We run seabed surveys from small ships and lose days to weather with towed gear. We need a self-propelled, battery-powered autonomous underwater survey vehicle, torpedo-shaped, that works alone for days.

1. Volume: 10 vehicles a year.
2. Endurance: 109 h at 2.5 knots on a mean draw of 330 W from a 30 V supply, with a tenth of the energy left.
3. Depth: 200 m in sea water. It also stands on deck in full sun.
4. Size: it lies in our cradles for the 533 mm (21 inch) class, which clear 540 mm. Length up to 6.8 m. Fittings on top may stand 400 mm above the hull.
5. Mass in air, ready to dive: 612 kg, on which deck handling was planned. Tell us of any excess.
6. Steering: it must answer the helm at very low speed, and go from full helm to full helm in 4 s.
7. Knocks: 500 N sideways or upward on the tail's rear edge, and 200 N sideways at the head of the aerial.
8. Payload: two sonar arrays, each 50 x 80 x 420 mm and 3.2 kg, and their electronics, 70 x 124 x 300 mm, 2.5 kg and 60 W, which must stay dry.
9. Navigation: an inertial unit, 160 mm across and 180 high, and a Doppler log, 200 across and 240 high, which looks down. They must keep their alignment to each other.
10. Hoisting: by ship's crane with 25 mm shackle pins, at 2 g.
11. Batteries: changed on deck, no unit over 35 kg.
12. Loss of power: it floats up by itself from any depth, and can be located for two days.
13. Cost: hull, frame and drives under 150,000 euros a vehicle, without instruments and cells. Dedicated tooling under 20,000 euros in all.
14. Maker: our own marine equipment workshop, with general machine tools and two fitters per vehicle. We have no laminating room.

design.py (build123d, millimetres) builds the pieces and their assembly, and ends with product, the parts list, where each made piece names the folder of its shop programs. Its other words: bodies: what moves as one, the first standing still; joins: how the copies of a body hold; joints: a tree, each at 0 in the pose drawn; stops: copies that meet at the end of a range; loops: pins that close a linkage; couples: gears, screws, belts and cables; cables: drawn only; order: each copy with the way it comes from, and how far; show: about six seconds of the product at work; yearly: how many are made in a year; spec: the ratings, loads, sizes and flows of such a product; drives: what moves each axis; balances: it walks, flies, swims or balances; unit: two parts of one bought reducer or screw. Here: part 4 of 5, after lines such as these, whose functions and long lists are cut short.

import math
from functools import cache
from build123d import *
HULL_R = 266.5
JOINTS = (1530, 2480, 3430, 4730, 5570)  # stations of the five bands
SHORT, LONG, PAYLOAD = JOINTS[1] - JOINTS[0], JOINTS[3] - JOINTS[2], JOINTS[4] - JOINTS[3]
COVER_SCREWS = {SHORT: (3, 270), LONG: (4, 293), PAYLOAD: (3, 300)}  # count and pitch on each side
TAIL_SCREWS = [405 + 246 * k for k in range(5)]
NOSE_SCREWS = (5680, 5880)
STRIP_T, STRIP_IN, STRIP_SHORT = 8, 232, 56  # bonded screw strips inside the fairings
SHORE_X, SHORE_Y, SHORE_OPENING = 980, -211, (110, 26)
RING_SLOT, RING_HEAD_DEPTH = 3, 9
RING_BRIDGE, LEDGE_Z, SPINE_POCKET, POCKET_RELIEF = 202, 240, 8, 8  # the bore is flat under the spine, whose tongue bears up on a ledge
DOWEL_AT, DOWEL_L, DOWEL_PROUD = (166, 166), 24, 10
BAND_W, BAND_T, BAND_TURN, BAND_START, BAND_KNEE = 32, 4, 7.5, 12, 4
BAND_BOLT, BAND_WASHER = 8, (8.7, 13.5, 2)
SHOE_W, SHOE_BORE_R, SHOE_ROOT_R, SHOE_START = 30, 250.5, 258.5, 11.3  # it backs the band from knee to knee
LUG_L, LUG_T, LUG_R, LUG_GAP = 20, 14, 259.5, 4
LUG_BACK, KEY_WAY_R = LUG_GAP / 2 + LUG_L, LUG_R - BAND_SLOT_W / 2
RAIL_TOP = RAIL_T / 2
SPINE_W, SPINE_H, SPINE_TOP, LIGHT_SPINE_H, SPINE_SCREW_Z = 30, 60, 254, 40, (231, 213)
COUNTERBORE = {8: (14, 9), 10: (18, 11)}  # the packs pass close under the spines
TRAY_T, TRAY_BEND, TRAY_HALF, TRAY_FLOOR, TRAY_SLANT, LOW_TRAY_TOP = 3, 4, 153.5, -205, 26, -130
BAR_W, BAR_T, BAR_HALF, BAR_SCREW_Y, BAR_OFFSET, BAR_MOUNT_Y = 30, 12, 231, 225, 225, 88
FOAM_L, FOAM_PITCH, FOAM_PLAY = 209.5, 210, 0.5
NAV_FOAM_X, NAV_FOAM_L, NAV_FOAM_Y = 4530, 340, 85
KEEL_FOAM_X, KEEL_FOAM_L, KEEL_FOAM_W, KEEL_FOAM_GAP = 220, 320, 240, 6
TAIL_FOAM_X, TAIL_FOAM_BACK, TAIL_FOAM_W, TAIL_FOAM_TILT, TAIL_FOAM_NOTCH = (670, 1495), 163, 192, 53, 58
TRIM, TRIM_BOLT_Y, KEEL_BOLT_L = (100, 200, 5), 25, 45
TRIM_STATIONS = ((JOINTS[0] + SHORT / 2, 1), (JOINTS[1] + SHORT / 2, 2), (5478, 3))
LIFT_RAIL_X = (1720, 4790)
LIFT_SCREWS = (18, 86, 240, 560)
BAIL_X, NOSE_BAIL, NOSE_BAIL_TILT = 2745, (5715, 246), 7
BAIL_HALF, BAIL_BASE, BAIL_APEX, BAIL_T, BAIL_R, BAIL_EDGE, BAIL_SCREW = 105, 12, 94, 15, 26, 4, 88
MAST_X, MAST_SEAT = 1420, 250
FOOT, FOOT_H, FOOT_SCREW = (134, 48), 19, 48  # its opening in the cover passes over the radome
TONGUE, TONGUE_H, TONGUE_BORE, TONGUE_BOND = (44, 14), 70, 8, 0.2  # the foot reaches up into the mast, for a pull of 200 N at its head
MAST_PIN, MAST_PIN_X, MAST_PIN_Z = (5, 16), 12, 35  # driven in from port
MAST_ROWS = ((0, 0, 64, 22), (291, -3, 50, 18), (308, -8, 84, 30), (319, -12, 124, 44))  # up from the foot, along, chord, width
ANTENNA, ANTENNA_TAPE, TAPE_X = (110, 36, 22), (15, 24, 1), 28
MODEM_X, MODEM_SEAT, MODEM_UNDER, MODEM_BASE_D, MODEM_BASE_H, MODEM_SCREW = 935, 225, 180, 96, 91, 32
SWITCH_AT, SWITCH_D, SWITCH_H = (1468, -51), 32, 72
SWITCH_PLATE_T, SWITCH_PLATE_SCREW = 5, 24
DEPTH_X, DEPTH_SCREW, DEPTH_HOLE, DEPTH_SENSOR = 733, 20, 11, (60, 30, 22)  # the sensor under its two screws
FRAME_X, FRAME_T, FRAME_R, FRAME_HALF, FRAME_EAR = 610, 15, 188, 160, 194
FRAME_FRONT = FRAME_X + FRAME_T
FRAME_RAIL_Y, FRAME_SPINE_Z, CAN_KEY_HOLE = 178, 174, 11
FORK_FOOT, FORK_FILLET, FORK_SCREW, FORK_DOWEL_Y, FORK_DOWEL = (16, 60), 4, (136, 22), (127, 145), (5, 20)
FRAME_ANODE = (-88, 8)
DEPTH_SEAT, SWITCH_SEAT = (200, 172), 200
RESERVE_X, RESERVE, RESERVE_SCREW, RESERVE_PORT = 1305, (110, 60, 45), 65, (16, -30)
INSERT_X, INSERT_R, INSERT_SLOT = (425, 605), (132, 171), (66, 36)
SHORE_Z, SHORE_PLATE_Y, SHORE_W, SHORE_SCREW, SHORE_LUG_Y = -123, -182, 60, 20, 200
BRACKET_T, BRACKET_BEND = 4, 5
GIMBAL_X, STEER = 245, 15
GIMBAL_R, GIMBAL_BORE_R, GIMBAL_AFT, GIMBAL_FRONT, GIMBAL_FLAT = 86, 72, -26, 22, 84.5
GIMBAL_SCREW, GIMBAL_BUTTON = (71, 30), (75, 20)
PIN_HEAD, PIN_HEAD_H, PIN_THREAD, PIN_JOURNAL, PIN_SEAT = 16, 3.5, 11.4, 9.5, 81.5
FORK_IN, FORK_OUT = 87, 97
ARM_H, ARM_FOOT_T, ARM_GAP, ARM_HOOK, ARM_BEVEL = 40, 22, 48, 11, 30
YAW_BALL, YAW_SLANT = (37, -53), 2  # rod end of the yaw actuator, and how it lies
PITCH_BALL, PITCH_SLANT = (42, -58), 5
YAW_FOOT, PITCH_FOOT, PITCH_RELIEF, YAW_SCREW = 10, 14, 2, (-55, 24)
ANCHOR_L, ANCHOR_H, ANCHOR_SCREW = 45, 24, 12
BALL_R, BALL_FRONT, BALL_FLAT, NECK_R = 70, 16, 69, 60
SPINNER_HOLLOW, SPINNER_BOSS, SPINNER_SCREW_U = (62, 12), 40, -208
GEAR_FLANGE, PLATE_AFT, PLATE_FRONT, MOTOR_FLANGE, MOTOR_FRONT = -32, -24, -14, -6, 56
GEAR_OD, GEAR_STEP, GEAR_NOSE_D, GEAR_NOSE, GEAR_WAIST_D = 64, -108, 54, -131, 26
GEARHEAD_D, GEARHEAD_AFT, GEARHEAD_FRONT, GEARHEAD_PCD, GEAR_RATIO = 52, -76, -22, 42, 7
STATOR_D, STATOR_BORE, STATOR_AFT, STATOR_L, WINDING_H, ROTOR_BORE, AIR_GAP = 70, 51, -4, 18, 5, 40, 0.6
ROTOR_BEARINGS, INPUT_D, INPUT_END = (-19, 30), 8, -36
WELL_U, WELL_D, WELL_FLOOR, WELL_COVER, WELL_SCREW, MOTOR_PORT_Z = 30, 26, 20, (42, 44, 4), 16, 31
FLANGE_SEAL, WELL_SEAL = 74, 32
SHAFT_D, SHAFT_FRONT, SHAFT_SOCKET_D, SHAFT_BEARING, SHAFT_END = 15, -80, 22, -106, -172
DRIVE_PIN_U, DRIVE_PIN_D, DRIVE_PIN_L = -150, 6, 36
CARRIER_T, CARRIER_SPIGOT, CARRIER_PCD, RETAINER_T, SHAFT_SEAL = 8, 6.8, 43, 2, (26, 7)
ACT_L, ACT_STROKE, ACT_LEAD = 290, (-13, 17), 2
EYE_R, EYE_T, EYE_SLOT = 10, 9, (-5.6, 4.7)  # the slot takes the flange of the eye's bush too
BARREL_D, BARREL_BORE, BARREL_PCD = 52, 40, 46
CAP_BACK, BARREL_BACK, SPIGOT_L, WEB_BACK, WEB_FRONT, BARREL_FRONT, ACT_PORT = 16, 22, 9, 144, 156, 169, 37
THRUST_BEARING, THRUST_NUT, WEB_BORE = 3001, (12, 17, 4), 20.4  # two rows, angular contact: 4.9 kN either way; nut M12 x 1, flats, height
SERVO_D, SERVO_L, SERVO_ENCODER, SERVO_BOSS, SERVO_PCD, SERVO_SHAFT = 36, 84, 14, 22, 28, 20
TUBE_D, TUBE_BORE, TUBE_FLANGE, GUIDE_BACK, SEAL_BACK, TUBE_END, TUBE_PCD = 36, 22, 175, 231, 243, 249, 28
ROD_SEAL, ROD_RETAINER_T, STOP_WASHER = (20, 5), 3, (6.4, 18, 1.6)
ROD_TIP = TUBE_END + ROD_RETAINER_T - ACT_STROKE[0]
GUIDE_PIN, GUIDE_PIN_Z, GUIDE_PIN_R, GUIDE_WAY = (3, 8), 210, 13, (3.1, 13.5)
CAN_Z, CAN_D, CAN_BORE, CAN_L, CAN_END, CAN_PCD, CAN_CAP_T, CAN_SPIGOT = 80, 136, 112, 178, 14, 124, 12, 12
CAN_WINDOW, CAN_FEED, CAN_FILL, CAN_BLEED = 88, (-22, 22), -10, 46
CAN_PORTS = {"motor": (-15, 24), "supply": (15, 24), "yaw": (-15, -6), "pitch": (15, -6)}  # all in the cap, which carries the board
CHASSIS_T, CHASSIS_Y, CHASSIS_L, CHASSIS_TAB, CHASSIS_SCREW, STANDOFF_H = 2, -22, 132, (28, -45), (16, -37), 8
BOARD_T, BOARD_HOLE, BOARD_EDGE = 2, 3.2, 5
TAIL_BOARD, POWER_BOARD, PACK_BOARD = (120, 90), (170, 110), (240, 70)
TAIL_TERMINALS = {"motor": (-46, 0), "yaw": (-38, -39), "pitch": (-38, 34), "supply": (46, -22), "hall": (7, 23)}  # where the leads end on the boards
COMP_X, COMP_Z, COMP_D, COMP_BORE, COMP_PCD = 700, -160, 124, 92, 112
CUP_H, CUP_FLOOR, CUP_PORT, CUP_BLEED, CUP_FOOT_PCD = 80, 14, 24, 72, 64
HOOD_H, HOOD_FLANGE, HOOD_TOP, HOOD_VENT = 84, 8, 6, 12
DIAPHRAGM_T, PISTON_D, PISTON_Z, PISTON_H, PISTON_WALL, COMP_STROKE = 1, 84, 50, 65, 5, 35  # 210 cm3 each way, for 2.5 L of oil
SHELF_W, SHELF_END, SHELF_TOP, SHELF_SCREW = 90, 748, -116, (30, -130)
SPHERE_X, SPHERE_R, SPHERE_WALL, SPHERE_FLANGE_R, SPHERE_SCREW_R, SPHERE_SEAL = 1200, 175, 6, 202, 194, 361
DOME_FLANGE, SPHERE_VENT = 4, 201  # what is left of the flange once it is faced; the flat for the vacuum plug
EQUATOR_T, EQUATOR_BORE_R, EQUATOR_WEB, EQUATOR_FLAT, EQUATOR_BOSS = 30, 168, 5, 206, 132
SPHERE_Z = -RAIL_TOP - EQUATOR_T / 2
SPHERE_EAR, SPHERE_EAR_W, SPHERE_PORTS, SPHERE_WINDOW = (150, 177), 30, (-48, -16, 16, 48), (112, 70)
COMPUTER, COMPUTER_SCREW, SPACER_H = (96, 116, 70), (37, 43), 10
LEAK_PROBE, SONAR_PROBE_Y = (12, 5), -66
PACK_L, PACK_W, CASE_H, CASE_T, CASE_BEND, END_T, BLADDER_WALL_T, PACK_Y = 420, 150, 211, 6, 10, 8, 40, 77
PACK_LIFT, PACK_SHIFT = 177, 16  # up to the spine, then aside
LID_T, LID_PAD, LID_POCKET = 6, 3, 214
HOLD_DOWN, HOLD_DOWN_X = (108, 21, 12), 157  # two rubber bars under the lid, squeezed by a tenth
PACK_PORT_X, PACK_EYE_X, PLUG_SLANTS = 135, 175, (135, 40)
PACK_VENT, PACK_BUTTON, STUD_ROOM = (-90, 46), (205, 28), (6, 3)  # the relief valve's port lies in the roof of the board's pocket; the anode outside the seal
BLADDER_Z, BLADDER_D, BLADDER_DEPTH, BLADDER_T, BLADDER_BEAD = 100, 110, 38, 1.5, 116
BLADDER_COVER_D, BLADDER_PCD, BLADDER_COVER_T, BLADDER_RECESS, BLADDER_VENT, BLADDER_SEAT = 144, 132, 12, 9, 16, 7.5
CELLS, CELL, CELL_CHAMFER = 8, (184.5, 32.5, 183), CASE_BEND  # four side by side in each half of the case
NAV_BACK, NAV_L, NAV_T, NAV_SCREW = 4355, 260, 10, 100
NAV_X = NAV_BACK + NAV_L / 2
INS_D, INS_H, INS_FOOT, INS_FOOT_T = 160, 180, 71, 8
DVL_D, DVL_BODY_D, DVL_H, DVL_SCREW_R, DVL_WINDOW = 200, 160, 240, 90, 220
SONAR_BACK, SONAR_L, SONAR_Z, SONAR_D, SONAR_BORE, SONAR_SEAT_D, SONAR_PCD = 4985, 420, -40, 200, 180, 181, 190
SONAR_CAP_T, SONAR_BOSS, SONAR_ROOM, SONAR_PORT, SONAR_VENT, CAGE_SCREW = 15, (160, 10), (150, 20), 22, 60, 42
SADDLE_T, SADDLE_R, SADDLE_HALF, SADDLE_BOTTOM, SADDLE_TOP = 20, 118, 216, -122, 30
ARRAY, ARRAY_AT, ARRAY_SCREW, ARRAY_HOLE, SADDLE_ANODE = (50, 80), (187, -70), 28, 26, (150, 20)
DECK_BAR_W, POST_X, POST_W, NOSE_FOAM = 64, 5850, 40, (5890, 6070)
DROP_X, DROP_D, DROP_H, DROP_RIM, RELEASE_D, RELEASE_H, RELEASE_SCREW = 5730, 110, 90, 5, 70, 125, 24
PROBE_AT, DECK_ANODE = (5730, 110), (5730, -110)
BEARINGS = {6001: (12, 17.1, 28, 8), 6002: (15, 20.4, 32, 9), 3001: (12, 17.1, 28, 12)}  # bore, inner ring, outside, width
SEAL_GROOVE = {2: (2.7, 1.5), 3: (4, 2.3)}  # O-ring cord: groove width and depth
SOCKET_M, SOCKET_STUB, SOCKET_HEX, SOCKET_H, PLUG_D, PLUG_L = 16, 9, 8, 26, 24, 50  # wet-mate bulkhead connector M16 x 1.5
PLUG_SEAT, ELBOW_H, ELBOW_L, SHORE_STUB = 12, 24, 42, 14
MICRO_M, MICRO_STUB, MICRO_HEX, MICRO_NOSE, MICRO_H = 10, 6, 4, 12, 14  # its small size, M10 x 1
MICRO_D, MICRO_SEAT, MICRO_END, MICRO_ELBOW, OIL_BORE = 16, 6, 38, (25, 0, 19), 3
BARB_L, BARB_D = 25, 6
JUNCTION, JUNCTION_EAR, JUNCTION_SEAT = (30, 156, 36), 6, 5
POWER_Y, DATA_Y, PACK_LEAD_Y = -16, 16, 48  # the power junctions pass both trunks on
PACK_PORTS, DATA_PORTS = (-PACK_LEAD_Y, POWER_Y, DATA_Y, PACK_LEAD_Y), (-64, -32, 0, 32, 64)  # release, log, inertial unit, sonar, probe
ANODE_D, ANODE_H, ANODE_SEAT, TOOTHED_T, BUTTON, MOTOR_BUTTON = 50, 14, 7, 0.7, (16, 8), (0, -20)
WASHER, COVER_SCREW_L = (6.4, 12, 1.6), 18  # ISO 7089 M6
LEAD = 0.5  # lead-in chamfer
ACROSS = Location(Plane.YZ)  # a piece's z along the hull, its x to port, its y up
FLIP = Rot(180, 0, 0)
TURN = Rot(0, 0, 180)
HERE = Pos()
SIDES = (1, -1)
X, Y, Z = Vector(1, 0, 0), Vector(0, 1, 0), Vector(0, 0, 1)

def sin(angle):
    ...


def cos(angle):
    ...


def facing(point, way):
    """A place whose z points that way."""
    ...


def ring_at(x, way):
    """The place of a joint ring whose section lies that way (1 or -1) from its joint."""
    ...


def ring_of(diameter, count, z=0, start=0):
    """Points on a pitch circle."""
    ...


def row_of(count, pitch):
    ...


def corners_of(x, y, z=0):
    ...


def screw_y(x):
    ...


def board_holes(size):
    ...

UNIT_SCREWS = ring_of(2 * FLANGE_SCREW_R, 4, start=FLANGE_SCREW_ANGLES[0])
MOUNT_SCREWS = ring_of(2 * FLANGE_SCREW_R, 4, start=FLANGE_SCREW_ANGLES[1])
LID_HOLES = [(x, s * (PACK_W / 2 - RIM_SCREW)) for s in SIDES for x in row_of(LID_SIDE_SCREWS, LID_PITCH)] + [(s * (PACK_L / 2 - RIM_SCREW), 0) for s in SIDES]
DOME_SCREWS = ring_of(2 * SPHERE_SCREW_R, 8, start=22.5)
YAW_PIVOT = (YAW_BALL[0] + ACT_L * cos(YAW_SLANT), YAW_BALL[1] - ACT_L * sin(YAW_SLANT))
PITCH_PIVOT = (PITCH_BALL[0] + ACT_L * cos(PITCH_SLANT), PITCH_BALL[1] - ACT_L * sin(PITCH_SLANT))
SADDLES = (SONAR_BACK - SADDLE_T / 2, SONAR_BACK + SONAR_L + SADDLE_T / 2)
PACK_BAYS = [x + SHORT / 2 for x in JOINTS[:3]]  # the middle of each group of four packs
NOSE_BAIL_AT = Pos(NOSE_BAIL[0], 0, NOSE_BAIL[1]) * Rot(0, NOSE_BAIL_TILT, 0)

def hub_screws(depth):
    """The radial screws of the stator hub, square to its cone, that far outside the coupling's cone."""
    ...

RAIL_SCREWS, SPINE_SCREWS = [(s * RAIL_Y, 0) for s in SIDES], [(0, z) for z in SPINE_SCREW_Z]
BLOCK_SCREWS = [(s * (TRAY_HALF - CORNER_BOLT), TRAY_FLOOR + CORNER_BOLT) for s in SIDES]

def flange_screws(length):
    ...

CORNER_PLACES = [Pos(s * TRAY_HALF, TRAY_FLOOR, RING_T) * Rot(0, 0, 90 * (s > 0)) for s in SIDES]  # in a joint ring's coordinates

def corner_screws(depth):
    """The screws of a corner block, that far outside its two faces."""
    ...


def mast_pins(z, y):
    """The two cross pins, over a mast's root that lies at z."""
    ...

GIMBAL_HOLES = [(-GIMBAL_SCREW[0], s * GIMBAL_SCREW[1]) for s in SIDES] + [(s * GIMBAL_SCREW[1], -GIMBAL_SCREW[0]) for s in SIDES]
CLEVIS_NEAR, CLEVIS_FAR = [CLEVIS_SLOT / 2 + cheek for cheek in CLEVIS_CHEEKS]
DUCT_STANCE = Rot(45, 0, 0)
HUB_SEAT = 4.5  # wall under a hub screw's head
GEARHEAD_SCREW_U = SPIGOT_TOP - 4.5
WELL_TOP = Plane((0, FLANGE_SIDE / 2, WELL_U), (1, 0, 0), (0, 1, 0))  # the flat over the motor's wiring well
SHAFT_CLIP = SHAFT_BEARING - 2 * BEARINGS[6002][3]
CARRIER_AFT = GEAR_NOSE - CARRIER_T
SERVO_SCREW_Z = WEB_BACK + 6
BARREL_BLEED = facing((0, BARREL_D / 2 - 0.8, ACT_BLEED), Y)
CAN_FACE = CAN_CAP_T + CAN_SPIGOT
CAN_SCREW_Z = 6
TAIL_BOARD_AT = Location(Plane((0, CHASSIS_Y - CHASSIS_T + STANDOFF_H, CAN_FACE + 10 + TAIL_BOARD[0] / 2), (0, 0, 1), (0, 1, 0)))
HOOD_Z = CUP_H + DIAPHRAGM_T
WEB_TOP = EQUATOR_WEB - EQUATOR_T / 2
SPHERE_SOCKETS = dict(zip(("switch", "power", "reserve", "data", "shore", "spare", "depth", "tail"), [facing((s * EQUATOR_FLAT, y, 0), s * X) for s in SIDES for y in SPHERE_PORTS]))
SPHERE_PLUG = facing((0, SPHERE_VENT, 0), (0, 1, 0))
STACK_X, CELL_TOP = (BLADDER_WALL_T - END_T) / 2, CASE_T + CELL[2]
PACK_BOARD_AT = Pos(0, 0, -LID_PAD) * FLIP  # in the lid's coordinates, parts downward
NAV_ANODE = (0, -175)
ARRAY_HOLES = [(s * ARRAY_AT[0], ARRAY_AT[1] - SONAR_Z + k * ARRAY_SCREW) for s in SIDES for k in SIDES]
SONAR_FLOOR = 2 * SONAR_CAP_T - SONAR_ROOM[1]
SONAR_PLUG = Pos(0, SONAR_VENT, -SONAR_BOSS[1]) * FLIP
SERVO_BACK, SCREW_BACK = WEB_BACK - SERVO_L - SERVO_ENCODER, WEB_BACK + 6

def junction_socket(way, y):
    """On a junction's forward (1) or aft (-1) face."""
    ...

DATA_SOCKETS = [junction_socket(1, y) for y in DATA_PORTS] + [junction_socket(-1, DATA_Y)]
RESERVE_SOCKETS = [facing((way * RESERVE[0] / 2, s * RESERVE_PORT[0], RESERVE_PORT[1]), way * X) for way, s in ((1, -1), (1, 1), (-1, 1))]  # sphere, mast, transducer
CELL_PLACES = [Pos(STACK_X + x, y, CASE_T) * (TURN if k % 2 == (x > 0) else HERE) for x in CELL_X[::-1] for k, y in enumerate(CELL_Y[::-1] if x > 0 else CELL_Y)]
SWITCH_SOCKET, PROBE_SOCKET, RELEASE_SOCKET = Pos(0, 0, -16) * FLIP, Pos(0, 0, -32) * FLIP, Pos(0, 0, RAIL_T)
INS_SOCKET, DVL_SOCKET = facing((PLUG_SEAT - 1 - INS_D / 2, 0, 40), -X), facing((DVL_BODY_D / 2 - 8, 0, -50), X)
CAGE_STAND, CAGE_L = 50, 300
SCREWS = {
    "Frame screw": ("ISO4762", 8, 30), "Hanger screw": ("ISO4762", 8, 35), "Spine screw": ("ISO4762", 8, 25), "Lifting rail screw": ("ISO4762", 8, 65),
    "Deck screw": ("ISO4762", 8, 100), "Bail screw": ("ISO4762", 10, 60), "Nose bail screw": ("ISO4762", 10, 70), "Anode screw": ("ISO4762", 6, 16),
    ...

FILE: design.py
O_RINGS = {"Flange O-ring": (FLANGE_SEAL, 2), "Cover O-ring": (WELL_SEAL, 2), "Retainer O-ring": (29, 2), "Barrel O-ring": (BARREL_BORE - 3, 2),
           "Can O-ring": (CAN_BORE - 5, 3), "Sphere O-ring": (SPHERE_SEAL, 3), "Sonar O-ring": (SONAR_SEAT_D - 5, 3)}  # bore, cord
HULL = Pos(0, 0, HULL_R)
GIMBAL = HULL * Pos(GIMBAL_X, 0, 0)
THRUSTER = GIMBAL * ACROSS
ACTUATORS = {"pitch": GIMBAL * Location(Plane((PITCH_PIVOT[0], 0, PITCH_PIVOT[1]), (sin(PITCH_SLANT), 0, cos(PITCH_SLANT)), (-cos(PITCH_SLANT), 0, sin(PITCH_SLANT)))),
             "yaw": GIMBAL * Location(Plane((*YAW_PIVOT, 0), (-sin(YAW_SLANT), -cos(YAW_SLANT), 0), (-cos(YAW_SLANT), sin(YAW_SLANT), 0)))}
CAN = HULL * Pos(FRAME_FRONT, 0, CAN_Z) * ACROSS
SPHERE = HULL * Pos(SPHERE_X, 0, SPHERE_Z)
SONAR = HULL * Pos(SONAR_BACK, 0, SONAR_Z) * ACROSS
UPRIGHT = Rot(90, 0, 0)  # stands a flat piece on its edge
PLACES, BODIES, JOINS = {}, {"hull": []}, []


def point(place, *at):
    return [round(v, 3) for v in (place * Pos(*at)).position]


def heading(place, way=Z):
    return [round(v, 5) for v in (place * Pos(way)).position - place.position]


def lift(z):
    return Pos(0, 0, z)


def above(points, z):
    """Places for screws that go in from +z."""
    return [Pos(p[0], p[1], z) for p in points]


def below(points, z):
    return [place * FLIP for place in above(points, z)]

class Unit:
    """What is put together on the bench as one. Places and ways are in the unit's coordinates."""

    def __init__(self, name, at=HULL, body="hull"):
        self.name, self.at, self.body, self.steps = name, at, body, []

    def add(self, piece, place=HERE, body=None):
        PLACES.setdefault(piece, []).append(self.at * place)
        copy = f"{piece}-{len(PLACES[piece])}"
        BODIES.setdefault(body or self.body, []).append(copy)
        return copy

    def put(self, copies, *moves):
        """The copies come in by these moves, listed from their place outward."""
        if len(moves) > 1:
            self.steps.append({"put": copies, "path": [heading(self.at, move) for move in moves]})
        else:
            self.steps.append({"put": copies, "from": heading(self.at, moves[0].normalized()), "travel": round(moves[0].length, 1)})

    def fit(self, piece, place=HERE, *moves, body=None, **joins):
        """One copy; joins name what it is glued, pressed or welded to."""
        copy = self.add(piece, place, body)
        self.put([copy], *(moves or [50 * Z]))
        JOINS.extend([copy, other, how] for how, other in joins.items())
        return copy

    def insert(self, piece, places, travel=None, body=None, onward=(), **joins):
        """Copies that go in along their own z: screws, nuts, pins and fittings. onward: the rest of their way out."""
        ways = {}
        for place in places:
            ways.setdefault(tuple(heading(place)), []).append(self.add(piece, place, body))
        for way, copies in ways.items():
            self.put(copies, Vector(way) * (travel or SCREWS[piece][2] + 10), *onward)
            JOINS.extend([copy, other, how] for copy in copies for how, other in joins.items())
        return [copy for copies in ways.values() for copy in copies]

    def part(self, name, place=HERE, body=None):
        return Unit(f"{self.name} {name}", self.at * place, body or self.body)

    def mount(self, unit, *moves):
        self.steps.append({"group": unit.name, "steps": unit.steps})
        self.put([f"@{unit.name}"], *moves)

    def bearing(self, number, z, move, shaft, outer_body):
        inner = self.add(f"Bearing {number} inner ring", lift(z))
        self.put([inner, self.add(f"Bearing {number} outer ring", lift(z), outer_body)], move)
        JOINS.append([inner, shaft, "press"])

    def connectors(self, places, plug="Cable plug", socket="Bulkhead socket"):
        self.insert(socket, places, 20)
        self.insert(plug, places, 25)


def gearmotor():
    unit = Unit("gearmotor", THRUSTER, "thruster")
    housing = unit.fit("Motor housing")
    unit.fit("Motor stator", HERE, -50 * Z, glue=housing)
    rotor = unit.part("rotor", body="rotor")
    shaft = rotor.fit("Rotor shaft")
    rotor.fit("Motor rotor", HERE, -60 * Z, glue=shaft)
    for z, way in zip(ROTOR_BEARINGS, (-Z, Z)):
        rotor.bearing(6001, z, 35 * way, shaft, unit.body)
    unit.mount(rotor, -70 * Z)
    shield = unit.part("gearhead")
    shield.put([shield.add("Gearhead case"), shield.add("Gearhead input", body="rotor"), shield.add("Gearhead output", body="propeller")], 50 * Z)
    shield.fit("Interface plate")
    shield.insert("Gearhead screw, thread lock", above(ring_of(GEARHEAD_PCD, 4), GEARHEAD_SCREW_U))
    half = SEAL_GROOVE[2][1] / 2
    shield.fit("Flange O-ring", lift(PLATE_FRONT - half), 20 * Z)
    shield.fit("Flange O-ring", lift(PLATE_AFT + half), -90 * Z)
    unit.mount(shield, -40 * Z)
    unit.fit("Gear housing", HERE, -90 * Z)
    unit.insert("Gearmotor screw", above(UNIT_SCREWS, MOTOR_FLANGE), 100)
    output = unit.part("shaft", body="propeller")
    shaft = output.fit("Propeller shaft")
    for k in (1, 2):
        output.bearing(6002, SHAFT_BEARING - k * BEARINGS[6002][3], -80 * Z, shaft, unit.body)
    output.fit("Propeller shaft circlip", lift(SHAFT_CLIP - 1), -60 * Z, snap=shaft)
    unit.mount(output, -60 * Z)
    carrier = unit.part("seal")
    retainer = carrier.fit("Bearing retainer")
    carrier.fit("Retainer O-ring", lift(GEAR_NOSE + 3.5), 15 * Z)
    carrier.fit("Shaft seal", lift(CARRIER_AFT), -15 * Z, press=retainer)
    unit.mount(carrier, -60 * Z)
    unit.fit("Seal retainer", lift(CARRIER_AFT - RETAINER_T), -45 * Z)
    unit.insert("Retainer screw", below(ring_of(CARRIER_PCD, 4, start=45), CARRIER_AFT - RETAINER_T))
    unit.insert("Drive pin", [facing((-DRIVE_PIN_L / 2, 0, DRIVE_PIN_U), X)], 50, "propeller", press=shaft)
    unit.connectors([MOTOR_PORT], "Motor hose plug", "Motor hose socket")  # wired through the open well
    well = Location(WELL_TOP)
    unit.fit("Cover O-ring", well * lift(-half), 10 * Y)
    unit.fit("Motor cover", well, 20 * Y)
    unit.insert("Plate screw", [well * place for place in above(corners_of(WELL_SCREW, WELL_SCREW), WELL_COVER[2])])
    unit.insert("Bleed screw", [well * lift(WELL_COVER[2])], 15)
    unit.insert("Button anode", [Pos(*MOTOR_BUTTON, MOTOR_FRONT)], 20)
    return unit


def thruster():
    unit = Unit("thruster", THRUSTER, "thruster")
    body = unit.fit("Coupling body")
    unit.insert("Pivot bush", [facing(s * BALL_FLAT * Y, s * Y) for s in SIDES], 20, press=body)
    unit.mount(gearmotor(), 200 * Z)
    unit.insert("Gearmotor mount screw", above(MOUNT_SCREWS, MOTOR_FLANGE), 110)
    unit.fit("Duct", DUCT_STANCE.inverse(), -130 * Z)
    unit.insert("Hub screw, thread lock", hub_screws(HUB_SEAT))
    unit.fit("Propeller", HERE, -120 * Z, body="propeller")
    unit.insert("Propeller washer", below([(0, 0)], SPINNER_SCREW_U), 25, "propeller")
    unit.insert("Propeller screw, thread lock", below([(0, 0)], SPINNER_SCREW_U - WASHER[2]), 70, "propeller")
    unit.fit("Yaw bracket", HERE, 60 * Z)
    unit.insert("Gimbal screw, thread lock", above([(YAW_SCREW[0], s * YAW_SCREW[1]) for s in SIDES], BALL_FRONT + YAW_FOOT))
    return unit


def actuator(axis, ball_body):
    unit = Unit(f"{axis} actuator", ACTUATORS[axis], f"{axis} actuator")
    rod_body, screw_body, bolts = f"{axis} rod", f"{axis} screw", ring_of(BARREL_PCD, 4, start=45)
    unit.fit("Actuator barrel", BARREL_CLOCK[axis])
    unit.put([unit.add("Steering motor"), unit.add("Steering motor shaft", body=screw_body)], -160 * Z)
    unit.insert("Actuator screw", above(ring_of(SERVO_PCD, 4, start=45), SERVO_SCREW_Z), 30)
    spindle = unit.part("spindle", body=screw_body)
    screw = spindle.add("Lead screw")
    spindle.put([screw, spindle.add("Lead nut", body=rod_body)], 50 * Z)
    spindle.bearing(THRUST_BEARING, WEB_FRONT, -25 * Z, screw, unit.body)
    spindle.insert("Thrust nut, thread lock", below([(0, 0)], WEB_FRONT), 15)
    rod = spindle.fit("Actuator rod", HERE, 45 * Z, body=rod_body)
    spindle.insert("Guide pin", [facing((GUIDE_PIN_R - GUIDE_PIN[1], 0, GUIDE_PIN_Z), X)], 15, rod_body, press=rod)
    unit.mount(spindle, 30 * Z)
    guide = unit.part("tube")
    tube = guide.fit("Actuator tube")
    guide.insert("Guide bush", below([(0, 0)], GUIDE_BACK), 90, press=tube)
    guide.fit("Barrel O-ring", lift(WEB_FRONT + 4.5), -15 * Z)
    unit.mount(guide, 120 * Z)
    unit.fit("Rod seal", lift(TUBE_END) * FLIP, 35 * Z)
    unit.fit("Rod retainer", lift(TUBE_END), 30 * Z)
    unit.insert("Actuator screw", above(bolts, TUBE_FLANGE))
    unit.insert("Plate screw", above(ring_of(TUBE_PCD, 4, start=45), TUBE_END + ROD_RETAINER_T))
    unit.connectors([BARREL_CLOCK[axis] * ACT_SOCKET], "Angled hose plug", "Hose socket")  # wired through the open end
    unit.insert("Bleed screw", [BARREL_CLOCK[axis] * BARREL_BLEED], 15)
    rear = unit.part("cap")
    cap = rear.fit("Actuator cap")
    rear.insert("Pivot bush", [facing(-EYE_T / 2 * Y, -Y)], 35, press=cap)
    rear.fit("Barrel O-ring", lift(BARREL_BACK + SPIGOT_L - 4.5), 15 * Z)
    unit.mount(rear, -25 * Z)
    unit.insert("Actuator screw", below(bolts, CAP_BACK))
    eye = unit.part("rod end", body=rod_body)
    eye.put([eye.add("Rod end", lift(ACT_L)), eye.add("Rod end ball", facing(ACT_L * Z, Y), ball_body)], 50 * Z)
    eye.fit("Jam nut", lift(ROD_TIP + STOP_WASHER[2]), -25 * Z)
    eye.fit("Stop washer", lift(ROD_TIP), -25 * Z)
    unit.mount(eye, 25 * Z)
    return unit


def hang_actuator(unit, axis, ball_body):
    """Pins an actuator's eye in its fork."""
    at = unit.at.inverse() * ACTUATORS[axis]
    unit.mount(actuator(axis, ball_body), 40 * Vector(heading(at)))
    unit.insert("Shoulder screw, thread lock", [at * facing(ARM_H / 2 * Y, Y)], 50)


def pin_rod_end(unit, axis, ball_body):
    """The screw's head draws the cheeks onto the ball."""
    unit.insert("Ball bolt, thread lock", [unit.at.inverse() * ACTUATORS[axis] * facing((0, CLEVIS_NEAR, ACT_L), Y)], 40, ball_body)


def controller():
    """All four sockets sit in the cap, and are wired to the board before the can goes over it."""
    unit = Unit("controller", CAN)
    unit.fit("Can cap")
    unit.connectors([CAN_SOCKETS["motor"]], "Motor hose plug", "Motor hose socket")
    unit.connectors([CAN_SOCKETS["supply"]])
    unit.connectors([CAN_SOCKETS[axis] for axis in ACTUATORS], "Hose plug", "Hose socket")
    unit.fit("Can O-ring", lift(CAN_FACE - 6), 15 * Z)
    holes = [TAIL_BOARD_AT * Pos(p) for p in board_holes(TAIL_BOARD)]
    card = unit.part("card")
    chassis = card.fit("Board chassis")
    standoffs = [card.add("Clinch standoff", hole * lift(-STANDOFF_H)) for hole in holes]
    card.put(standoffs, -15 * Y)
    JOINS.extend([standoff, chassis, "press"] for standoff in standoffs)
    card.fit("Tail board", TAIL_BOARD_AT, 30 * Y)
    card.insert("Board screw", [hole * lift(BOARD_T) for hole in holes])
    unit.mount(card, 30 * Z)
    unit.insert("Chassis screw", above([(s * CHASSIS_SCREW[0], CHASSIS_SCREW[1]) for s in SIDES], CAN_FACE + CHASSIS_T))
    unit.fit("Controller can", HERE, 170 * Z)
    unit.insert("Can screw", below(ring_of(CAN_PCD, 4), CAN_SCREW_Z))
    unit.insert("Hose fitting", [CAN_FITTING], 20)
    unit.insert("Fill valve", [Pos(0, CAN_FILL, CAN_L)], 20)
    unit.insert("Fill plug", [Pos(0, CAN_BLEED, CAN_L)], 15)
    return unit


def compensator():
    unit = Unit("compensator", HULL * Pos(COMP_X, 0, COMP_Z))
    unit.fit("Compensator cup")
    unit.fit("Rolling diaphragm")
    unit.fit("Compensator piston", lift(PISTON_Z), 60 * Z)
    unit.fit("Compensator spring", lift(PISTON_Z + PISTON_WALL), 70 * Z)
    unit.fit("Compensator hood", lift(HOOD_Z), 100 * Z)
    unit.insert("Hood screw", above(ring_of(COMP_PCD, 6, start=30), HOOD_Z + HOOD_FLANGE))
    unit.insert("Hose fitting", [CUP_FITTING], 20)
    unit.insert("Bleed screw", [Pos(0, 0, CUP_BLEED - CUP_PORT) * CUP_FITTING], 15)
    return unit


def anode(unit, place):
    """The toothed washer bites into the zinc and into its bare seat."""
    unit.insert("Toothed washer", [place], 20)
    unit.insert("Zinc anode", [place * lift(TOOTHED_T)], 20)
    unit.insert("Anode screw", [place * lift(TOOTHED_T + ANODE_SEAT)])


def tail_drive():
    unit = Unit("tail drive", GIMBAL)
    gimbal = unit.part("gimbal", ACROSS, "gimbal")
    gimbal.mount(thruster(), 50 * Z)
    hoop = gimbal.part("ring")
    hoop.insert("Pivot bush", [facing(s * GIMBAL_FLAT * X, s * X) for s in SIDES], 20, press=hoop.fit("Gimbal ring"))
    gimbal.mount(hoop, 130 * Z)
    gimbal.insert("Pivot pin", [facing(s * PIN_SEAT * Y, s * Y) for s in SIDES], 35)
    gimbal.fit("Pitch bracket", HERE, 60 * Z)
    gimbal.insert("Pitch bracket screw, thread lock", above(GIMBAL_HOLES[2:], GIMBAL_FRONT + PITCH_FOOT))
    gimbal.insert("Button anode", [Pos(*GIMBAL_BUTTON, GIMBAL_FRONT)], 20)
    arm = gimbal.part("arm", ACROSS.inverse())
    arm.fit("Support arm")
    hang_actuator(arm, "yaw", "thruster")
    gimbal.mount(arm, 60 * Z)
    gimbal.insert("Arm screw, thread lock", above(GIMBAL_HOLES[:2], GIMBAL_FRONT + ARM_FOOT_T))
    pin_rod_end(gimbal, "yaw", "thruster")
    unit.mount(gimbal, 50 * Z)
    unit.fit("Fork arm", HERE, 60 * Y)
    unit.fit("Fork arm", FLIP, -60 * Y)
    unit.insert("Pivot pin", [facing(s * FORK_OUT * Y, s * Y) for s in SIDES], 35)
    back, front = FRAME_X - GIMBAL_X, FRAME_FRONT - GIMBAL_X
    frame = unit.part("frame")
    plate = frame.fit("Cross frame", Pos(back, 0, 0) * ACROSS)
    frame.insert("Fork dowel", [facing((back + FORK_DOWEL[1] / 2, s * y, 0), -X) for s in SIDES for y in FORK_DOWEL_Y], 25, press=plate)
    frame.fit("Pitch anchor", Pos(back, 0, PITCH_PIVOT[1]), -30 * X)
    frame.insert("Cross member screw", [facing((front, s * ANCHOR_SCREW, PITCH_PIVOT[1]), X) for s in SIDES])
    frame.mount(controller(), 80 * X)
    frame.insert("Can mount screw", [facing((back, y, CAN_Z + z), -X) for y, z, _ in ring_of(CAN_PCD, 4, start=45)])
    anode(frame, facing((front, *FRAME_ANODE), X))
    frame.fit("Compensator shelf", Pos(-GIMBAL_X, 0, 0), 40 * X)
    frame.insert("Bracket screw, thread lock", [facing((front + BRACKET_T, s * SHELF_SCREW[0], SHELF_SCREW[1]), X) for s in SIDES])
    frame.mount(compensator(), 250 * X)
    frame.insert("Cup screw", below([(COMP_X - GIMBAL_X + x, y) for x, y, _ in ring_of(CUP_FOOT_PCD, 3)], COMP_Z - BRACKET_T))
    hang_actuator(frame, "pitch", "gimbal")
    unit.mount(frame, 80 * X)
    unit.insert("Frame screw", [facing((front, y, z), X) for y, z, _ in corners_of(*FORK_SCREW)])
    pin_rod_end(unit, "pitch", "gimbal")
    return unit


def sphere():
    unit = Unit("sphere", SPHERE)
    unit.fit("Equator ring")
    unit.fit("Main computer", lift(-EQUATOR_T / 2), -50 * Z)
    unit.insert("Plate screw", above(corners_of(*COMPUTER_SCREW), WEB_TOP), 50)
    unit.insert("Board spacer", above(board_holes(POWER_BOARD), WEB_TOP), 40)
    unit.fit("Power board", POWER_BOARD_AT)
    unit.insert("Board screw", [POWER_BOARD_AT * place for place in above(board_holes(POWER_BOARD), BOARD_T)], 30)
    unit.connectors([SPHERE_SOCKETS["power"]], "Trunk plug", "Trunk socket")
    unit.connectors([SPHERE_SOCKETS["spare"]], "Blanking plug")
    unit.connectors([socket for name, socket in SPHERE_SOCKETS.items() if name not in ("power", "spare")])
    for side, way in ((HERE, Z), (FLIP, -Z)):
        face = side * lift(EQUATOR_T / 2)
        unit.fit("Sphere O-ring", face * lift(-SEAL_GROOVE[3][1] / 2), 100 * way)
        if side is HERE:
            unit.fit("Dome", face, 100 * way)
        else:
            bowl = unit.part("bowl")
            bowl.fit("Leak probe", SPHERE_PROBE, 180 * Z, glue=bowl.fit("Dome", face))
            unit.mount(bowl, 100 * way)
        unit.insert("Dome screw", [face * place for place in above(DOME_SCREWS, DOME_FLANGE)])
    unit.insert("Fill plug", [SPHERE_PLUG], 15)
    return unit


def joint_ring(unit, x, way):
    ring = unit.part(f"ring {x}", ring_at(x, way))
    ring.insert("Ring dowel", below([DOWEL_AT], DOWEL_L - DOWEL_PROUD), 30, press=ring.fit("Joint ring"))
    unit.mount(ring, -way * 50 * X)


def ring_screws(unit, x, way, *groups):
    for holes in groups:
        unit.insert("Spine screw" if holes is SPINE_SCREWS else "Frame screw", [ring_at(x, way) * place for place in below(holes, RING_HEAD_DEPTH)], 50)


def tail_section():
    unit = Unit("tail section")
    unit.mount(tail_drive(), 50 * Z)
    unit.fit("Tail rail", HERE, 60 * Y)
    unit.fit("Tail rail", FLIP, -60 * Y)
    top = unit.part("spine")
    top.fit("Tail spine", UPRIGHT)
    top.fit("Depth sensor", Pos(DEPTH_X, 0, DEPTH_SEAT[1]), -30 * Z)
    top.insert("Depth sensor screw", above([(DEPTH_X + s * DEPTH_SCREW, 0) for s in SIDES], DEPTH_SEAT[0]))
    top.fit("Transducer base", Pos(MODEM_X, 0, MODEM_SEAT))
    top.insert("Transducer screw", below([(MODEM_X + s * MODEM_SCREW, 0) for s in SIDES], MODEM_UNDER))
    top.put([top.add(piece, Pos(MODEM_X, 0, MODEM_SEAT + MODEM_BASE_H)) for piece in ("Transducer collar", "Transducer head")], 30 * Z)
    top.fit("Switch plate", Pos(MAST_X, 0, SWITCH_SEAT), -30 * Z)
    top.insert("Bracket screw, thread lock", below([(MAST_X + s * SWITCH_PLATE_SCREW, 0) for s in SIDES], SWITCH_SEAT - SWITCH_PLATE_T))
    top.fit("Main switch", SWITCH_AT_SEAT)
    top.insert("Bulkhead nut", below([SWITCH_AT], SWITCH_SEAT - SWITCH_PLATE_T), 20)
    top.insert("Micro plug", [SWITCH_AT_SEAT * SWITCH_SOCKET], 20)
    top.fit("Reserve battery", RESERVE_AT, -30 * Z)
    top.insert("Bracket screw, thread lock", [RESERVE_AT * screw for screw in below([(s * RESERVE_SCREW, 0) for s in SIDES], -JUNCTION_EAR)])
    top.insert("Micro plug", [RESERVE_AT * socket for socket in RESERVE_SOCKETS], 20)
    unit.mount(top, 80 * Z)
    unit.insert("Frame screw", [facing((FRAME_X, y, z), -X) for y, z in ((FRAME_RAIL_Y, 0), (-FRAME_RAIL_Y, 0), (0, FRAME_SPINE_Z))])
    joint_ring(unit, JOINTS[0], -1)
    ring_screws(unit, JOINTS[0], -1, RAIL_SCREWS, SPINE_SCREWS)
    unit.mount(sphere(), -250 * Z)
    unit.insert("Hanger screw", above([(SPHERE_X + x, y) for x, y, _ in corners_of(*SPHERE_EAR)], RAIL_TOP))
    shore = unit.part("shore socket")
    shore.fit("Shore bracket", Pos(SHORE_X, 0, 0))
    shore.insert("Shore socket", [SHORE_SOCKET], 25)
    shore.insert("Bulkhead nut", [SHORE_SOCKET * lift(-BRACKET_T) * FLIP], 20)
    shore.insert("Micro plug", [SHORE_BACK], 20)
    shore.insert("Blanking plug", [SHORE_SOCKET], 25)
    unit.mount(shore, -120 * Y)
    unit.insert("Bracket screw, thread lock", below([(SHORE_X + s * SHORE_SCREW, -SHORE_LUG_Y) for s in SIDES], -RAIL_TOP - BRACKET_T))
    return unit


def battery_pack(name, place, plug_angle):
    """Case, walls and rim are bonded with methacrylate, and tested for leaks empty. The tall legs give, so the milled walls and their bond lines set the width for the rim.
    The cell blocks go in and out one by one through the rim. Oil is pumped in at the fill valve until it runs clear of air from the relief valve's port, the highest point;
    then that valve goes in, and 94 cm3 more set the bladder, whose crown is gauged through its cover."""
    unit = Unit(name, place)
    shell = unit.fit("Case shell")
    ends = [ring_at(s * PACK_L / 2, s) for s in SIDES]
    walls = [unit.fit(piece, end, s * 60 * X, glue=shell) for piece, end, s in zip(("End wall", "Bladder wall"), ends, SIDES)]
    top = unit.part("rim", lift(CASE_H))
    rim = top.fit("Case rim")
    top.insert("Lid insert", above(LID_HOLES, 0), 15, press=rim)
    unit.mount(top, 30 * Z)
    JOINS.extend([rim, other, "glue"] for other in (shell, *walls))
    seat = ends[1] * Pos(0, BLADDER_Z)
    unit.insert("Bladder", [seat], 50)
    unit.insert("Bladder cover", [seat], 15)
    unit.insert("Bladder screw", [seat * screw for screw in above(ring_of(BLADDER_PCD, 6, start=30), BLADDER_SEAT)])
    for cell in sorted(CELL_PLACES, key=lambda at: -round(abs(at.position.Y))):  # the outer rows and the front half slide under the rim
        x, y, _ = cell.position
        slide = -20 * (x > STACK_X) * X - math.copysign(25, y) * (abs(y) > CELL[1]) * Y
        unit.fit("Cell block", cell, *[slide] * (slide.length > 0), CASE_H * Z)
    unit.fit("Swell pad", Pos(STACK_X, 0, CASE_T), CASE_H * Z)
    unit.fit("Lid O-ring", lift(CASE_H - SEAL_GROOVE[3][1] / 2), 10 * Z)
    lid = unit.part("lid", lift(CASE_H))
    plate = lid.fit("Pack lid")
    lid.fit("Pack board", PACK_BOARD_AT, -20 * Z)
    lid.insert("Board screw", [PACK_BOARD_AT * screw for screw in above(board_holes(PACK_BOARD), BOARD_T)])
    for s in SIDES:
        lid.fit("Cell pad", Pos(s * HOLD_DOWN_X, 0, -LID_PAD - HOLD_DOWN[1] / 2) * ACROSS, -20 * Z, glue=plate)
    lid.insert("Bulkhead socket", [Pos(PACK_PORT_X, 0, LID_T)], 20)
    lid.insert("Fill valve", [Pos(-PACK_PORT_X, 0, LID_T)], 20)
    lid.insert("Eye bolt", [Pos(s * PACK_EYE_X, 0, LID_T) for s in SIDES], 20)
    lid.insert("Button anode", [Pos(*PACK_BUTTON, LID_T)], 20)
    unit.mount(lid, 30 * Z)
    unit.insert("Lid screw", above(LID_HOLES, CASE_H + LID_T))
    unit.insert("Relief valve", [Pos(*PACK_VENT, CASE_H + LID_T)], 15)
    unit.insert("Angled plug", [Pos(PACK_PORT_X, 0, CASE_H + LID_T) * Rot(0, 0, plug_angle)], 25)
    return unit


def junction_at(x):
    return Pos(x, 0, RAIL_TOP + BAR_T)


def load_packs(unit, bay):
    """With the junctions unplugged and the bars off, each pack lifts by its two eyes and passes beside the spine."""
    for s in SIDES:
        for x, turn, slant in zip((bay - BAR_OFFSET, bay + BAR_OFFSET), (HERE, TURN), PLUG_SLANTS):
            pack = battery_pack(f"pack {len(PLACES.get('Case shell', [])) + 1}", HULL * Pos(x, s * PACK_Y, TRAY_FLOOR) * turn, s * slant)
            unit.mount(pack, PACK_LIFT * Z, s * PACK_SHIFT * Y, 330 * Z)
    for x in (bay - BAR_OFFSET, bay + BAR_OFFSET):
        bar = unit.part(f"bar {x:.0f}", Pos(x, 0, RAIL_TOP))
        bar.fit("Clamp bar")
        if x < bay or bay == PACK_BAYS[-1]:
            bar.fit("Power junction" if x < bay else "Data junction", lift(BAR_T))
            bar.insert("Bracket screw, thread lock", above([(0, s * BAR_MOUNT_Y) for s in SIDES], BAR_T + JUNCTION_EAR))
        else:
            anode(bar, Pos(0, BAR_MOUNT_Y, BAR_T))
        unit.mount(bar, 60 * Z, 520 * Y)
        unit.insert("Cross member screw", above([(x, s * BAR_SCREW_Y) for s in SIDES], RAIL_TOP + BAR_T))
    block, trunk = junction_at(bay - BAR_OFFSET), [junction_socket(way, POWER_Y) for way in SIDES]
    unit.insert("Blanking plug" if bay == PACK_BAYS[-1] else "Trunk plug", [block * trunk[0]], 25)
    unit.insert("Trunk plug", [block * trunk[1]], 25)
    unit.insert("Cable plug", [block * junction_socket(way, y) for way in SIDES for y in PACK_PORTS if y != POWER_Y], 25, onward=(80 * Z, 520 * Y))
    if bay == PACK_BAYS[-1]:
        unit.insert("Cable plug", [junction_at(bay + BAR_OFFSET) * socket for socket in DATA_SOCKETS], 25)


def navigation():
    unit = Unit("navigation", HULL * Pos(NAV_X, 0, RAIL_TOP))
    unit.fit("Navigation plate")
    unit.fit("Doppler log", HERE, -30 * Z)
    unit.insert("Foot screw", above(ring_of(2 * DVL_SCREW_R, 4), NAV_T))
    unit.fit("Inertial unit", lift(NAV_T))
    unit.insert("Bracket screw, thread lock", above(corners_of(INS_FOOT, INS_FOOT), NAV_T + INS_FOOT_T))
    unit.insert("Cable plug", [DVL_SOCKET, lift(NAV_T) * INS_SOCKET], 25)
    anode(unit, Pos(*NAV_ANODE, NAV_T))
    return unit


def sonar():
    unit = Unit("sonar", SONAR)
    unit.fit("Sonar tube")
    for name, end, way in SONAR_ENDS:
        cap = unit.part(name, end)
        plate = cap.fit("Sonar cap")
        cap.fit("Sonar O-ring", lift(2 * SONAR_CAP_T - 7), 15 * Z)
        cap.connectors(SONAR_SOCKETS[:1])
        cap.connectors(SONAR_SOCKETS[1:], "Cable plug" if way > 0 else "Blanking plug")
        cap.insert("Fill plug", [SONAR_PLUG], 15)
        if way < 0:
            cap.fit("Leak probe", SONAR_PROBE, glue=plate)
            cap.fit("Sonar card cage", lift(SONAR_FLOOR))
            cap.insert("Cage screw", above(corners_of(CAGE_SCREW, CAGE_SCREW), SONAR_FLOOR + 4), 40)
        unit.mount(cap, way * (CAGE_L + 30) * Z)
        unit.fit("Saddle", end * lift(-SADDLE_T / 2), way * 100 * Z)
        unit.insert("Sonar screw", [end * screw for screw in below(ring_of(SONAR_PCD, 6), -SADDLE_T)])
        if way < 0:
            unit.put([unit.add("Sonar array", Pos(s * ARRAY_AT[0], ARRAY_AT[1] - SONAR_Z)) for s in SIDES], 50 * Z)
        unit.insert("Cross member screw", [end * screw for screw in below(ARRAY_HOLES, -SADDLE_T)])
        anode(unit, end * Pos(*SADDLE_ANODE, -SADDLE_T) * FLIP)
    return unit


def lifting_point(unit, piece, place, screw, stations, sunk=0):
    unit.fit(piece, place * UPRIGHT)
    unit.insert(screw, [place * hole for hole in below([(x, 0) for x in stations], sunk - SPINE_H)])


def hull_section(index, name, size):
    """The spine's tongues go into the rings' pockets lengthwise, so the front ring comes last."""
    back, front = JOINTS[index:index + 2]
    middle = Pos((back + front) / 2, 0, 0)
    unit = Unit(f"{name.lower()} section")
    unit.fit(f"{size} tray", middle)
    for x, plates in TRIM_STATIONS:
        if back < x < front:
            bolts, under = [(x, s * TRIM_BOLT_Y) for s in SIDES], TRAY_FLOOR - TRAY_T
            unit.insert("Keel bolt", above(bolts, TRAY_FLOOR), KEEL_BOLT_L + 10)
            for k in range(1, plates + 1):
                unit.fit("Trim weight", Pos(x, 0, under - k * TRIM[2]), -60 * Z)
            unit.insert("Lock nut", below(bolts, under - plates * TRIM[2]), 45)
    for x, way in ((back, 1), (front, -1)):
        corners = [ring_at(x, way) * corner for corner in CORNER_PLACES]
        unit.put([unit.add("Corner block", corner) for corner in corners], -way * 30 * X)
        unit.insert("Tray screw", [corner * screw for corner in corners for screw in corner_screws(TRAY_T)])
    joint_ring(unit, back, 1)
    unit.fit(f"{size} rail", middle, 60 * Y)
    unit.fit(f"{size} rail", middle * FLIP, -60 * Y)
    ring_screws(unit, back, 1, BLOCK_SCREWS, RAIL_SCREWS)
    unit.insert("Tray screw", [middle * screw for screw in below([(x, s * BAR_SCREW_Y) for x in flange_screws(front - back) for s in SIDES], -RAIL_TOP - TRAY_T)])
    if name == "Energy":
        unit.mount(navigation(), 520 * Z)
        unit.insert("Foot screw", above([(NAV_X + x, y) for x, y, _ in corners_of(NAV_SCREW, BAR_SCREW_Y)], RAIL_TOP + NAV_T))
    if name == "Payload":
        unit.mount(sonar(), 450 * Z)
        unit.insert("Cross member screw", above([(x, s * BAR_SCREW_Y) for x in SADDLES for s in SIDES], SADDLE_TOP))
    top = unit.part("spine")
    top.fit(f"{name} spine", middle)
    if name == "Bail":
        lifting_point(top, "Bail", Pos(BAIL_X, 0, SPINE_TOP), "Bail screw", (BAIL_SCREW, -BAIL_SCREW), COUNTERBORE[10][1])
    for x in LIFT_RAIL_X:
        if back < x < front:
            lifting_point(top, "Lifting rail", Pos(x, 0, SPINE_TOP), "Lifting rail screw", LIFT_SCREWS, COUNTERBORE[8][1])
    unit.mount(top, 2 * SPINE_POCKET * X, 120 * Z)
    ring_screws(unit, back, 1, SPINE_SCREWS)
    joint_ring(unit, front, -1)
    ring_screws(unit, front, -1, BLOCK_SCREWS, RAIL_SCREWS, SPINE_SCREWS)
    if name != "Payload":
        load_packs(unit, PACK_BAYS[index])
    return unit


def nose_section():
    unit = Unit("nose section")
    unit.fit("Nose deck")
    unit.fit("Weight release", RELEASE_AT, -50 * Z)
    unit.insert("Cross member screw", above([(DROP_X, s * RELEASE_SCREW) for s in SIDES], RAIL_TOP))
    unit.fit("Sound speed probe", Pos(*PROBE_AT, RAIL_TOP))
    unit.insert("Bulkhead nut", below([PROBE_AT], -RAIL_TOP), 25)
    unit.insert("Micro plug", [RELEASE_AT * RELEASE_SOCKET, Pos(*PROBE_AT, RAIL_TOP) * PROBE_SOCKET], 20)
    anode(unit, Pos(*DECK_ANODE, RAIL_TOP))
    top = unit.part("spine")
    top.fit("Nose spine", UPRIGHT)
    lifting_point(top, "Bail", NOSE_BAIL_AT, "Nose bail screw", (BAIL_SCREW, -BAIL_SCREW))
    unit.mount(top, 50 * Z)
    unit.insert("Hanger screw", below([(POST_X, 0)], -RAIL_TOP))
    joint_ring(unit, JOINTS[-1], 1)
    ring_screws(unit, JOINTS[-1], 1, RAIL_SCREWS, SPINE_SCREWS)
    return unit


def close_joint(unit, x):
    """Two half bands, each with a shoe laid in it, go over the flanges; two tangential bolts, A4-80 on wedge-locking washers, draw them
    to 12 kN with 16 N m over the drag of their nylon patches, which keep a slack bolt in. A quarter less by scatter, and 20 K colder, that leaves 6.7 kN; hoisting at 2 g takes 4.2, and so does hanging from the bail at 1 g."""
    bolts = []
    for name, turn in (("upper", 0), ("lower", 180)):
        split_at = ring_at(x, 1) * Rot(0, 0, turn - BAND_TURN)
        half = unit.part(f"{name} band {x}", split_at)
        band = half.fit("Band")
        lugs = [Pos(s * LUG_R, LUG_BACK) * Rot(-90, 0, 0) for s in SIDES]
        for piece, lug in zip(("Tapped lug", "Plain lug"), lugs):
            half.fit(piece, lug, -30 * Y, weld=band)  # TIG
        half.fit("Clamp shoe", Rot(0, 0, SHOE_START), 40 * Z)
        unit.mount(half, 280 * Vector(heading(split_at, Y)))
        bolts.append(split_at * lugs[1])
    unit.insert("Wedge washer", bolts, 80)
    unit.insert("Band bolt, nylon patch lock", [seat * lift(BAND_WASHER[2]) for seat in bolts], 80)

def close_fairing(unit, name, place, strip, screws, foam=()):
    """A fairing with its two bonded strips goes over the rails. Its screws, at (x, y) in its coordinates, are tightened to 0.7 N m only."""
    half = unit.part(f"{name.lower()} {len(PLACES.get(strip, [])) // 2 + 1}", place)
    skin = half.fit(name)
    for side in (HERE, FLIP):
        half.fit(strip, lift(RAIL_TOP + STRIP_T / 2) * side, -40 * Z, glue=skin)
    for piece, at, way in foam:
        half.fit(piece, at, *way, glue=skin)
    unit.mount(half, *(OVER_THE_MAST if name == "Tail cover" else [450 * Vector(heading(place))]))
    unit.insert("Cover screw, nylon patch lock", [place * screw for screw in above([(x, s * y) for x, y in screws for s in SIDES], RAIL_TOP + STRIP_T)], 140)


def mast():
    """Mast and radome are potted solid round the antenna and its cable; the compound is left out."""
    unit = Unit("mast", HULL * Pos(MAST_X, 0, MAST_SEAT))
    top, x = MAST_ROWS[-1][:2]
    root, foot = lift(FOOT_H), unit.fit("Mast foot")
    blade = unit.fit("Mast", root, (TONGUE_H + 10) * Z, glue=foot)
    unit.insert("Mast pin", mast_pins(FOOT_H, MAST_ROWS[0][3] / 2 - 2 * LEAD - MAST_PIN[1]), 30, press=foot)
    tapes = unit.insert("Antenna tape", [root * Pos(x + s * TAPE_X, 0, top + 3) for s in SIDES], 10, glue=blade)
    antenna = unit.fit("Antenna", root * Pos(x, 0, top + 3 + ANTENNA_TAPE[2]))
    JOINS.extend([antenna, tape, "glue"] for tape in tapes)
    unit.fit("Radome", root * Pos(x, 0, top), glue=blade)
    return unit


SECTIONS = (("Aft", "Short", "Battery belly"), ("Bail", "Short", "Battery belly"), ("Energy", "Long", "Energy belly"), ("Payload", "Payload", "Payload belly"))


def vehicle():
    unit = Unit("vehicle")
    unit.mount(tail_section(), 50 * Z)
    sections = [hull_section(index, name, size) for index, (name, size, _) in enumerate(SECTIONS)] + [nose_section()]
    for x, section in zip(JOINTS, sections):
        unit.mount(section, 60 * X)
        close_joint(unit, x)
    for x in SINGLE_FOAM:
        unit.put([unit.add("Foam block", ring_at(x, way)) for way in SIDES], 300 * Z)
    for x in DOUBLE_FOAM:
        for way in SIDES:
            pair = unit.part(f"foam {x:.0f} {'port' if way > 0 else 'starboard'}", ring_at(x, way))
            pair.fit("Foam block", lift(FOAM_L / 2), glue=pair.fit("Foam block", lift(-FOAM_L / 2)))
            unit.mount(pair, 300 * Z)
    for index, (name, size, belly) in enumerate(SECTIONS):
        length = JOINTS[index + 1] - JOINTS[index]
        middle = Pos(JOINTS[index] + length / 2, 0, 0)
        screws = [(x, screw_y(JOINTS[1])) for x in row_of(*COVER_SCREWS[length])]
        foam = [("Belly foam" if length == SHORT else "Long belly foam", ring_at(0, s), (-s * 60 * Y, -250 * Z)) for s in SIDES if name != "Payload"]
        foam += [("Keel foam", ring_at(s * KEEL_FOAM_X, 1), (-300 * Z,)) for s in SIDES if length == SHORT]
        close_fairing(unit, belly, middle * FLIP, f"{size} strip", screws, foam)
        foam = [("Navigation foam", middle.inverse() * ring_at(NAV_FOAM_X, s), (-s * 60 * Y, -300 * Z)) for s in SIDES if name == "Energy"]
        close_fairing(unit, f"{name} cover", middle, f"{size} strip", screws, foam)
    unit.mount(mast(), 50 * Z)
    unit.insert("Foot screw", above([(MAST_X + s * FOOT_SCREW, 0) for s in SIDES], MAST_SEAT + FOOT_H - 9))
    insert, cap = ("Tail insert", ring_at(INSERT_X[0], 1), (400 * X, -300 * Z)), ("Nose foam", ring_at(NOSE_FOAM[0], 1), (-200 * X, -300 * Z))
    shoulders = [("Tail foam", Rot(-s * TAIL_FOAM_TILT, 0, 0), (-s * 60 * Y, -300 * Z)) for s in SIDES]
    for end, stations, foams in (("Tail", TAIL_SCREWS, ([insert], [insert, *shoulders])), ("Nose", NOSE_SCREWS, ([], [cap]))):
        for half, place, foam in zip(("belly", "cover"), (FLIP, HERE), foams):
            close_fairing(unit, f"{end} {half}", place, f"{end} strip", [(x, screw_y(x)) for x in stations], foam)
    unit.fit("Drop weight", RELEASE_AT * lift(-RELEASE_H), -150 * Z, magnet="Weight release-1")
    unit.insert("Deck screw", [RELEASE_AT * lift(-RELEASE_H - DROP_H) * FLIP])  # secures the weight on deck, and is taken out before launch
    return unit


OVER_THE_MAST = (230 * Z, MAST_ROWS[-1][1] * X, 420 * Z)
MOTOR_PORT = Pos(0, MOTOR_PORT_Z, MOTOR_FRONT)
ACT_SOCKET = Location(Plane((0, BARREL_D / 2 - 1.5, ACT_PORT), Z, Y))
BARREL_CLOCK = {"yaw": HERE, "pitch": Rot(0, 0, -90)}
CAN_SOCKETS = dict(zip(CAN_PORTS, below(CAN_PORTS.values(), 0)))
CAN_FITTING = Pos(*CAN_FEED, CAN_L)
CUP_FITTING = facing((COMP_D / 2 - 1, 0, CUP_PORT), X)
POWER_BOARD_AT = lift(WEB_TOP + SPACER_H)
SHORE_SOCKET = facing((SHORE_X, SHORE_PLATE_Y, SHORE_Z), -Y)
SHORE_BACK = SHORE_SOCKET * lift(-SHORE_STUB) * FLIP
SWITCH_AT_SEAT, RESERVE_AT, RELEASE_AT = Pos(*SWITCH_AT, SWITCH_SEAT), Pos(RESERVE_X, 0, SWITCH_SEAT), Pos(DROP_X, 0, -RAIL_TOP)
SPHERE_PROBE, SONAR_PROBE = lift(SPHERE_WALL - SPHERE_R), Pos(0, SONAR_PROBE_Y, SONAR_FLOOR)
SONAR_ENDS = (("aft cap", HERE, -1), ("fore cap", lift(SONAR_L) * Rot(0, 180, 0), 1))
SONAR_SOCKETS = below([(s * SONAR_PORT, 0) for s in SIDES], -SONAR_BOSS[1])
SINGLE_FOAM = [bay + s * (BAR_OFFSET + (BAR_W + FOAM_PITCH) / 2) for bay in PACK_BAYS for s in SIDES] + [SONAR_BACK - SADDLE_T - FOAM_PITCH / 2]
DOUBLE_FOAM = [*PACK_BAYS, SONAR_BACK + SONAR_L / 2]
ORDER = vehicle().steps


# ================================================================ cables
PLUG_END = PLUG_SEAT + PLUG_L
LEAD_Z = RAIL_TOP + BAR_T + JUNCTION[2] / 2  # height of the junctions' ports
MOTOR_TUBE, TUBE, WIRE, SIGNAL = (14, "clear"), (9, "clear"), (3, "red rubber"), (2, "grey plastic")
TRUNK, LEAD_CABLE, SENSOR_CABLE = (12, "black rubber"), (8, "black rubber"), (5, "black rubber")


def leaves(place, z=0, body="hull"):
    """The start of a cable, on the place's z axis and running along it."""
    return [body, point(place, 0, 0, z), heading(place)]


def enters(place, z=0, body="hull"):
    return [body, point(place, 0, 0, z), heading(place, -Z)]


def via(x, y, z, way=None, body="hull", at=HULL):
    return [body, point(at, x, y, z), way and heading(at, way)]


def cable(kind, *stops):
    """A stop without a direction takes it from its two neighbours."""
    through = [[body, at, way or heading(HERE, (Vector(stops[k + 1][1]) - Vector(stops[k - 1][1])).normalized())] for k, (body, at, way) in enumerate(stops)]
    return {"d": kind[0], "finish": kind[1], "through": through}


def run(back, front, y, z=LEAD_Z):
    """A straight run along the cable channel."""
    return via(back, y, z, X), via(front, y, z, X)


def junction_port(x, way, y):
    return HULL * junction_at(x) * junction_socket(way, y)


def tail_cables():
    """The drives' wires run in oil-filled hoses with a plug at each end, which also join the tail's four oil rooms.
    The motor's hose is 258 long, of which full helm takes 240, and bows to port; those of the actuators lie in loops."""
    ports, card, motor = {name: CAN * socket for name, socket in CAN_SOCKETS.items()}, CAN * TAIL_BOARD_AT, THRUSTER * MOTOR_PORT
    yaw, pitch = [ACTUATORS[axis] * BARREL_CLOCK[axis] * ACT_SOCKET * facing(MICRO_ELBOW, X) for axis in ("yaw", "pitch")]
    bow = ((524, -2, 107), (492, 28, 103), (462, 47, 79), (434, 39, 49), (402, 14, 34))
    yield cable(MOTOR_TUBE, leaves(ports["motor"], PLUG_END), *[via(*at) for at in bow], enters(motor, PLUG_END, "thruster"))
    yield cable(TUBE, leaves(ports["yaw"], MICRO_END), via(520, 0, 84), via(470, -6, 78), via(464, -44, 54, body="yaw actuator"), enters(yaw, 0, "yaw actuator"))
    yield cable(TUBE, leaves(ports["pitch"], MICRO_END), via(515, 14, 66), via(474, 7, 15, -Z), enters(pitch, 0, "pitch actuator"))
    yield cable(TUBE, leaves(HULL * Pos(COMP_X, 0, COMP_Z) * CUP_FITTING, BARB_L), via(850, -30, -95), via(866, -84, -10, Z), via(880, -58, 72), enters(CAN * CAN_FITTING, BARB_L))
    for name, port in ports.items():
        yield cable(WIRE, enters(port, -(MICRO_STUB if name in ACTUATORS else SOCKET_STUB)), enters(port, -CAN_FACE), enters(card * Pos(*TAIL_TERMINALS[name]), BOARD_T))
    yield cable(SIGNAL, enters(ports["motor"], -SOCKET_STUB), enters(ports["motor"], -CAN_FACE), enters(card * Pos(*TAIL_TERMINALS["hall"]), BOARD_T))
    yield cable(WIRE, enters(motor, -SOCKET_STUB, "thruster"), via(0, STATOR_D / 2 - 5, STATOR_AFT + STATOR_L + WINDING_H + 2, -Z, "thruster", THRUSTER))
    for axis, clock in BARREL_CLOCK.items():
        body, at = f"{axis} actuator", ACTUATORS[axis] * clock
        yield cable(WIRE, enters(at * ACT_SOCKET, -MICRO_STUB, body), via(0, 6, SERVO_BACK, Z, body, at))
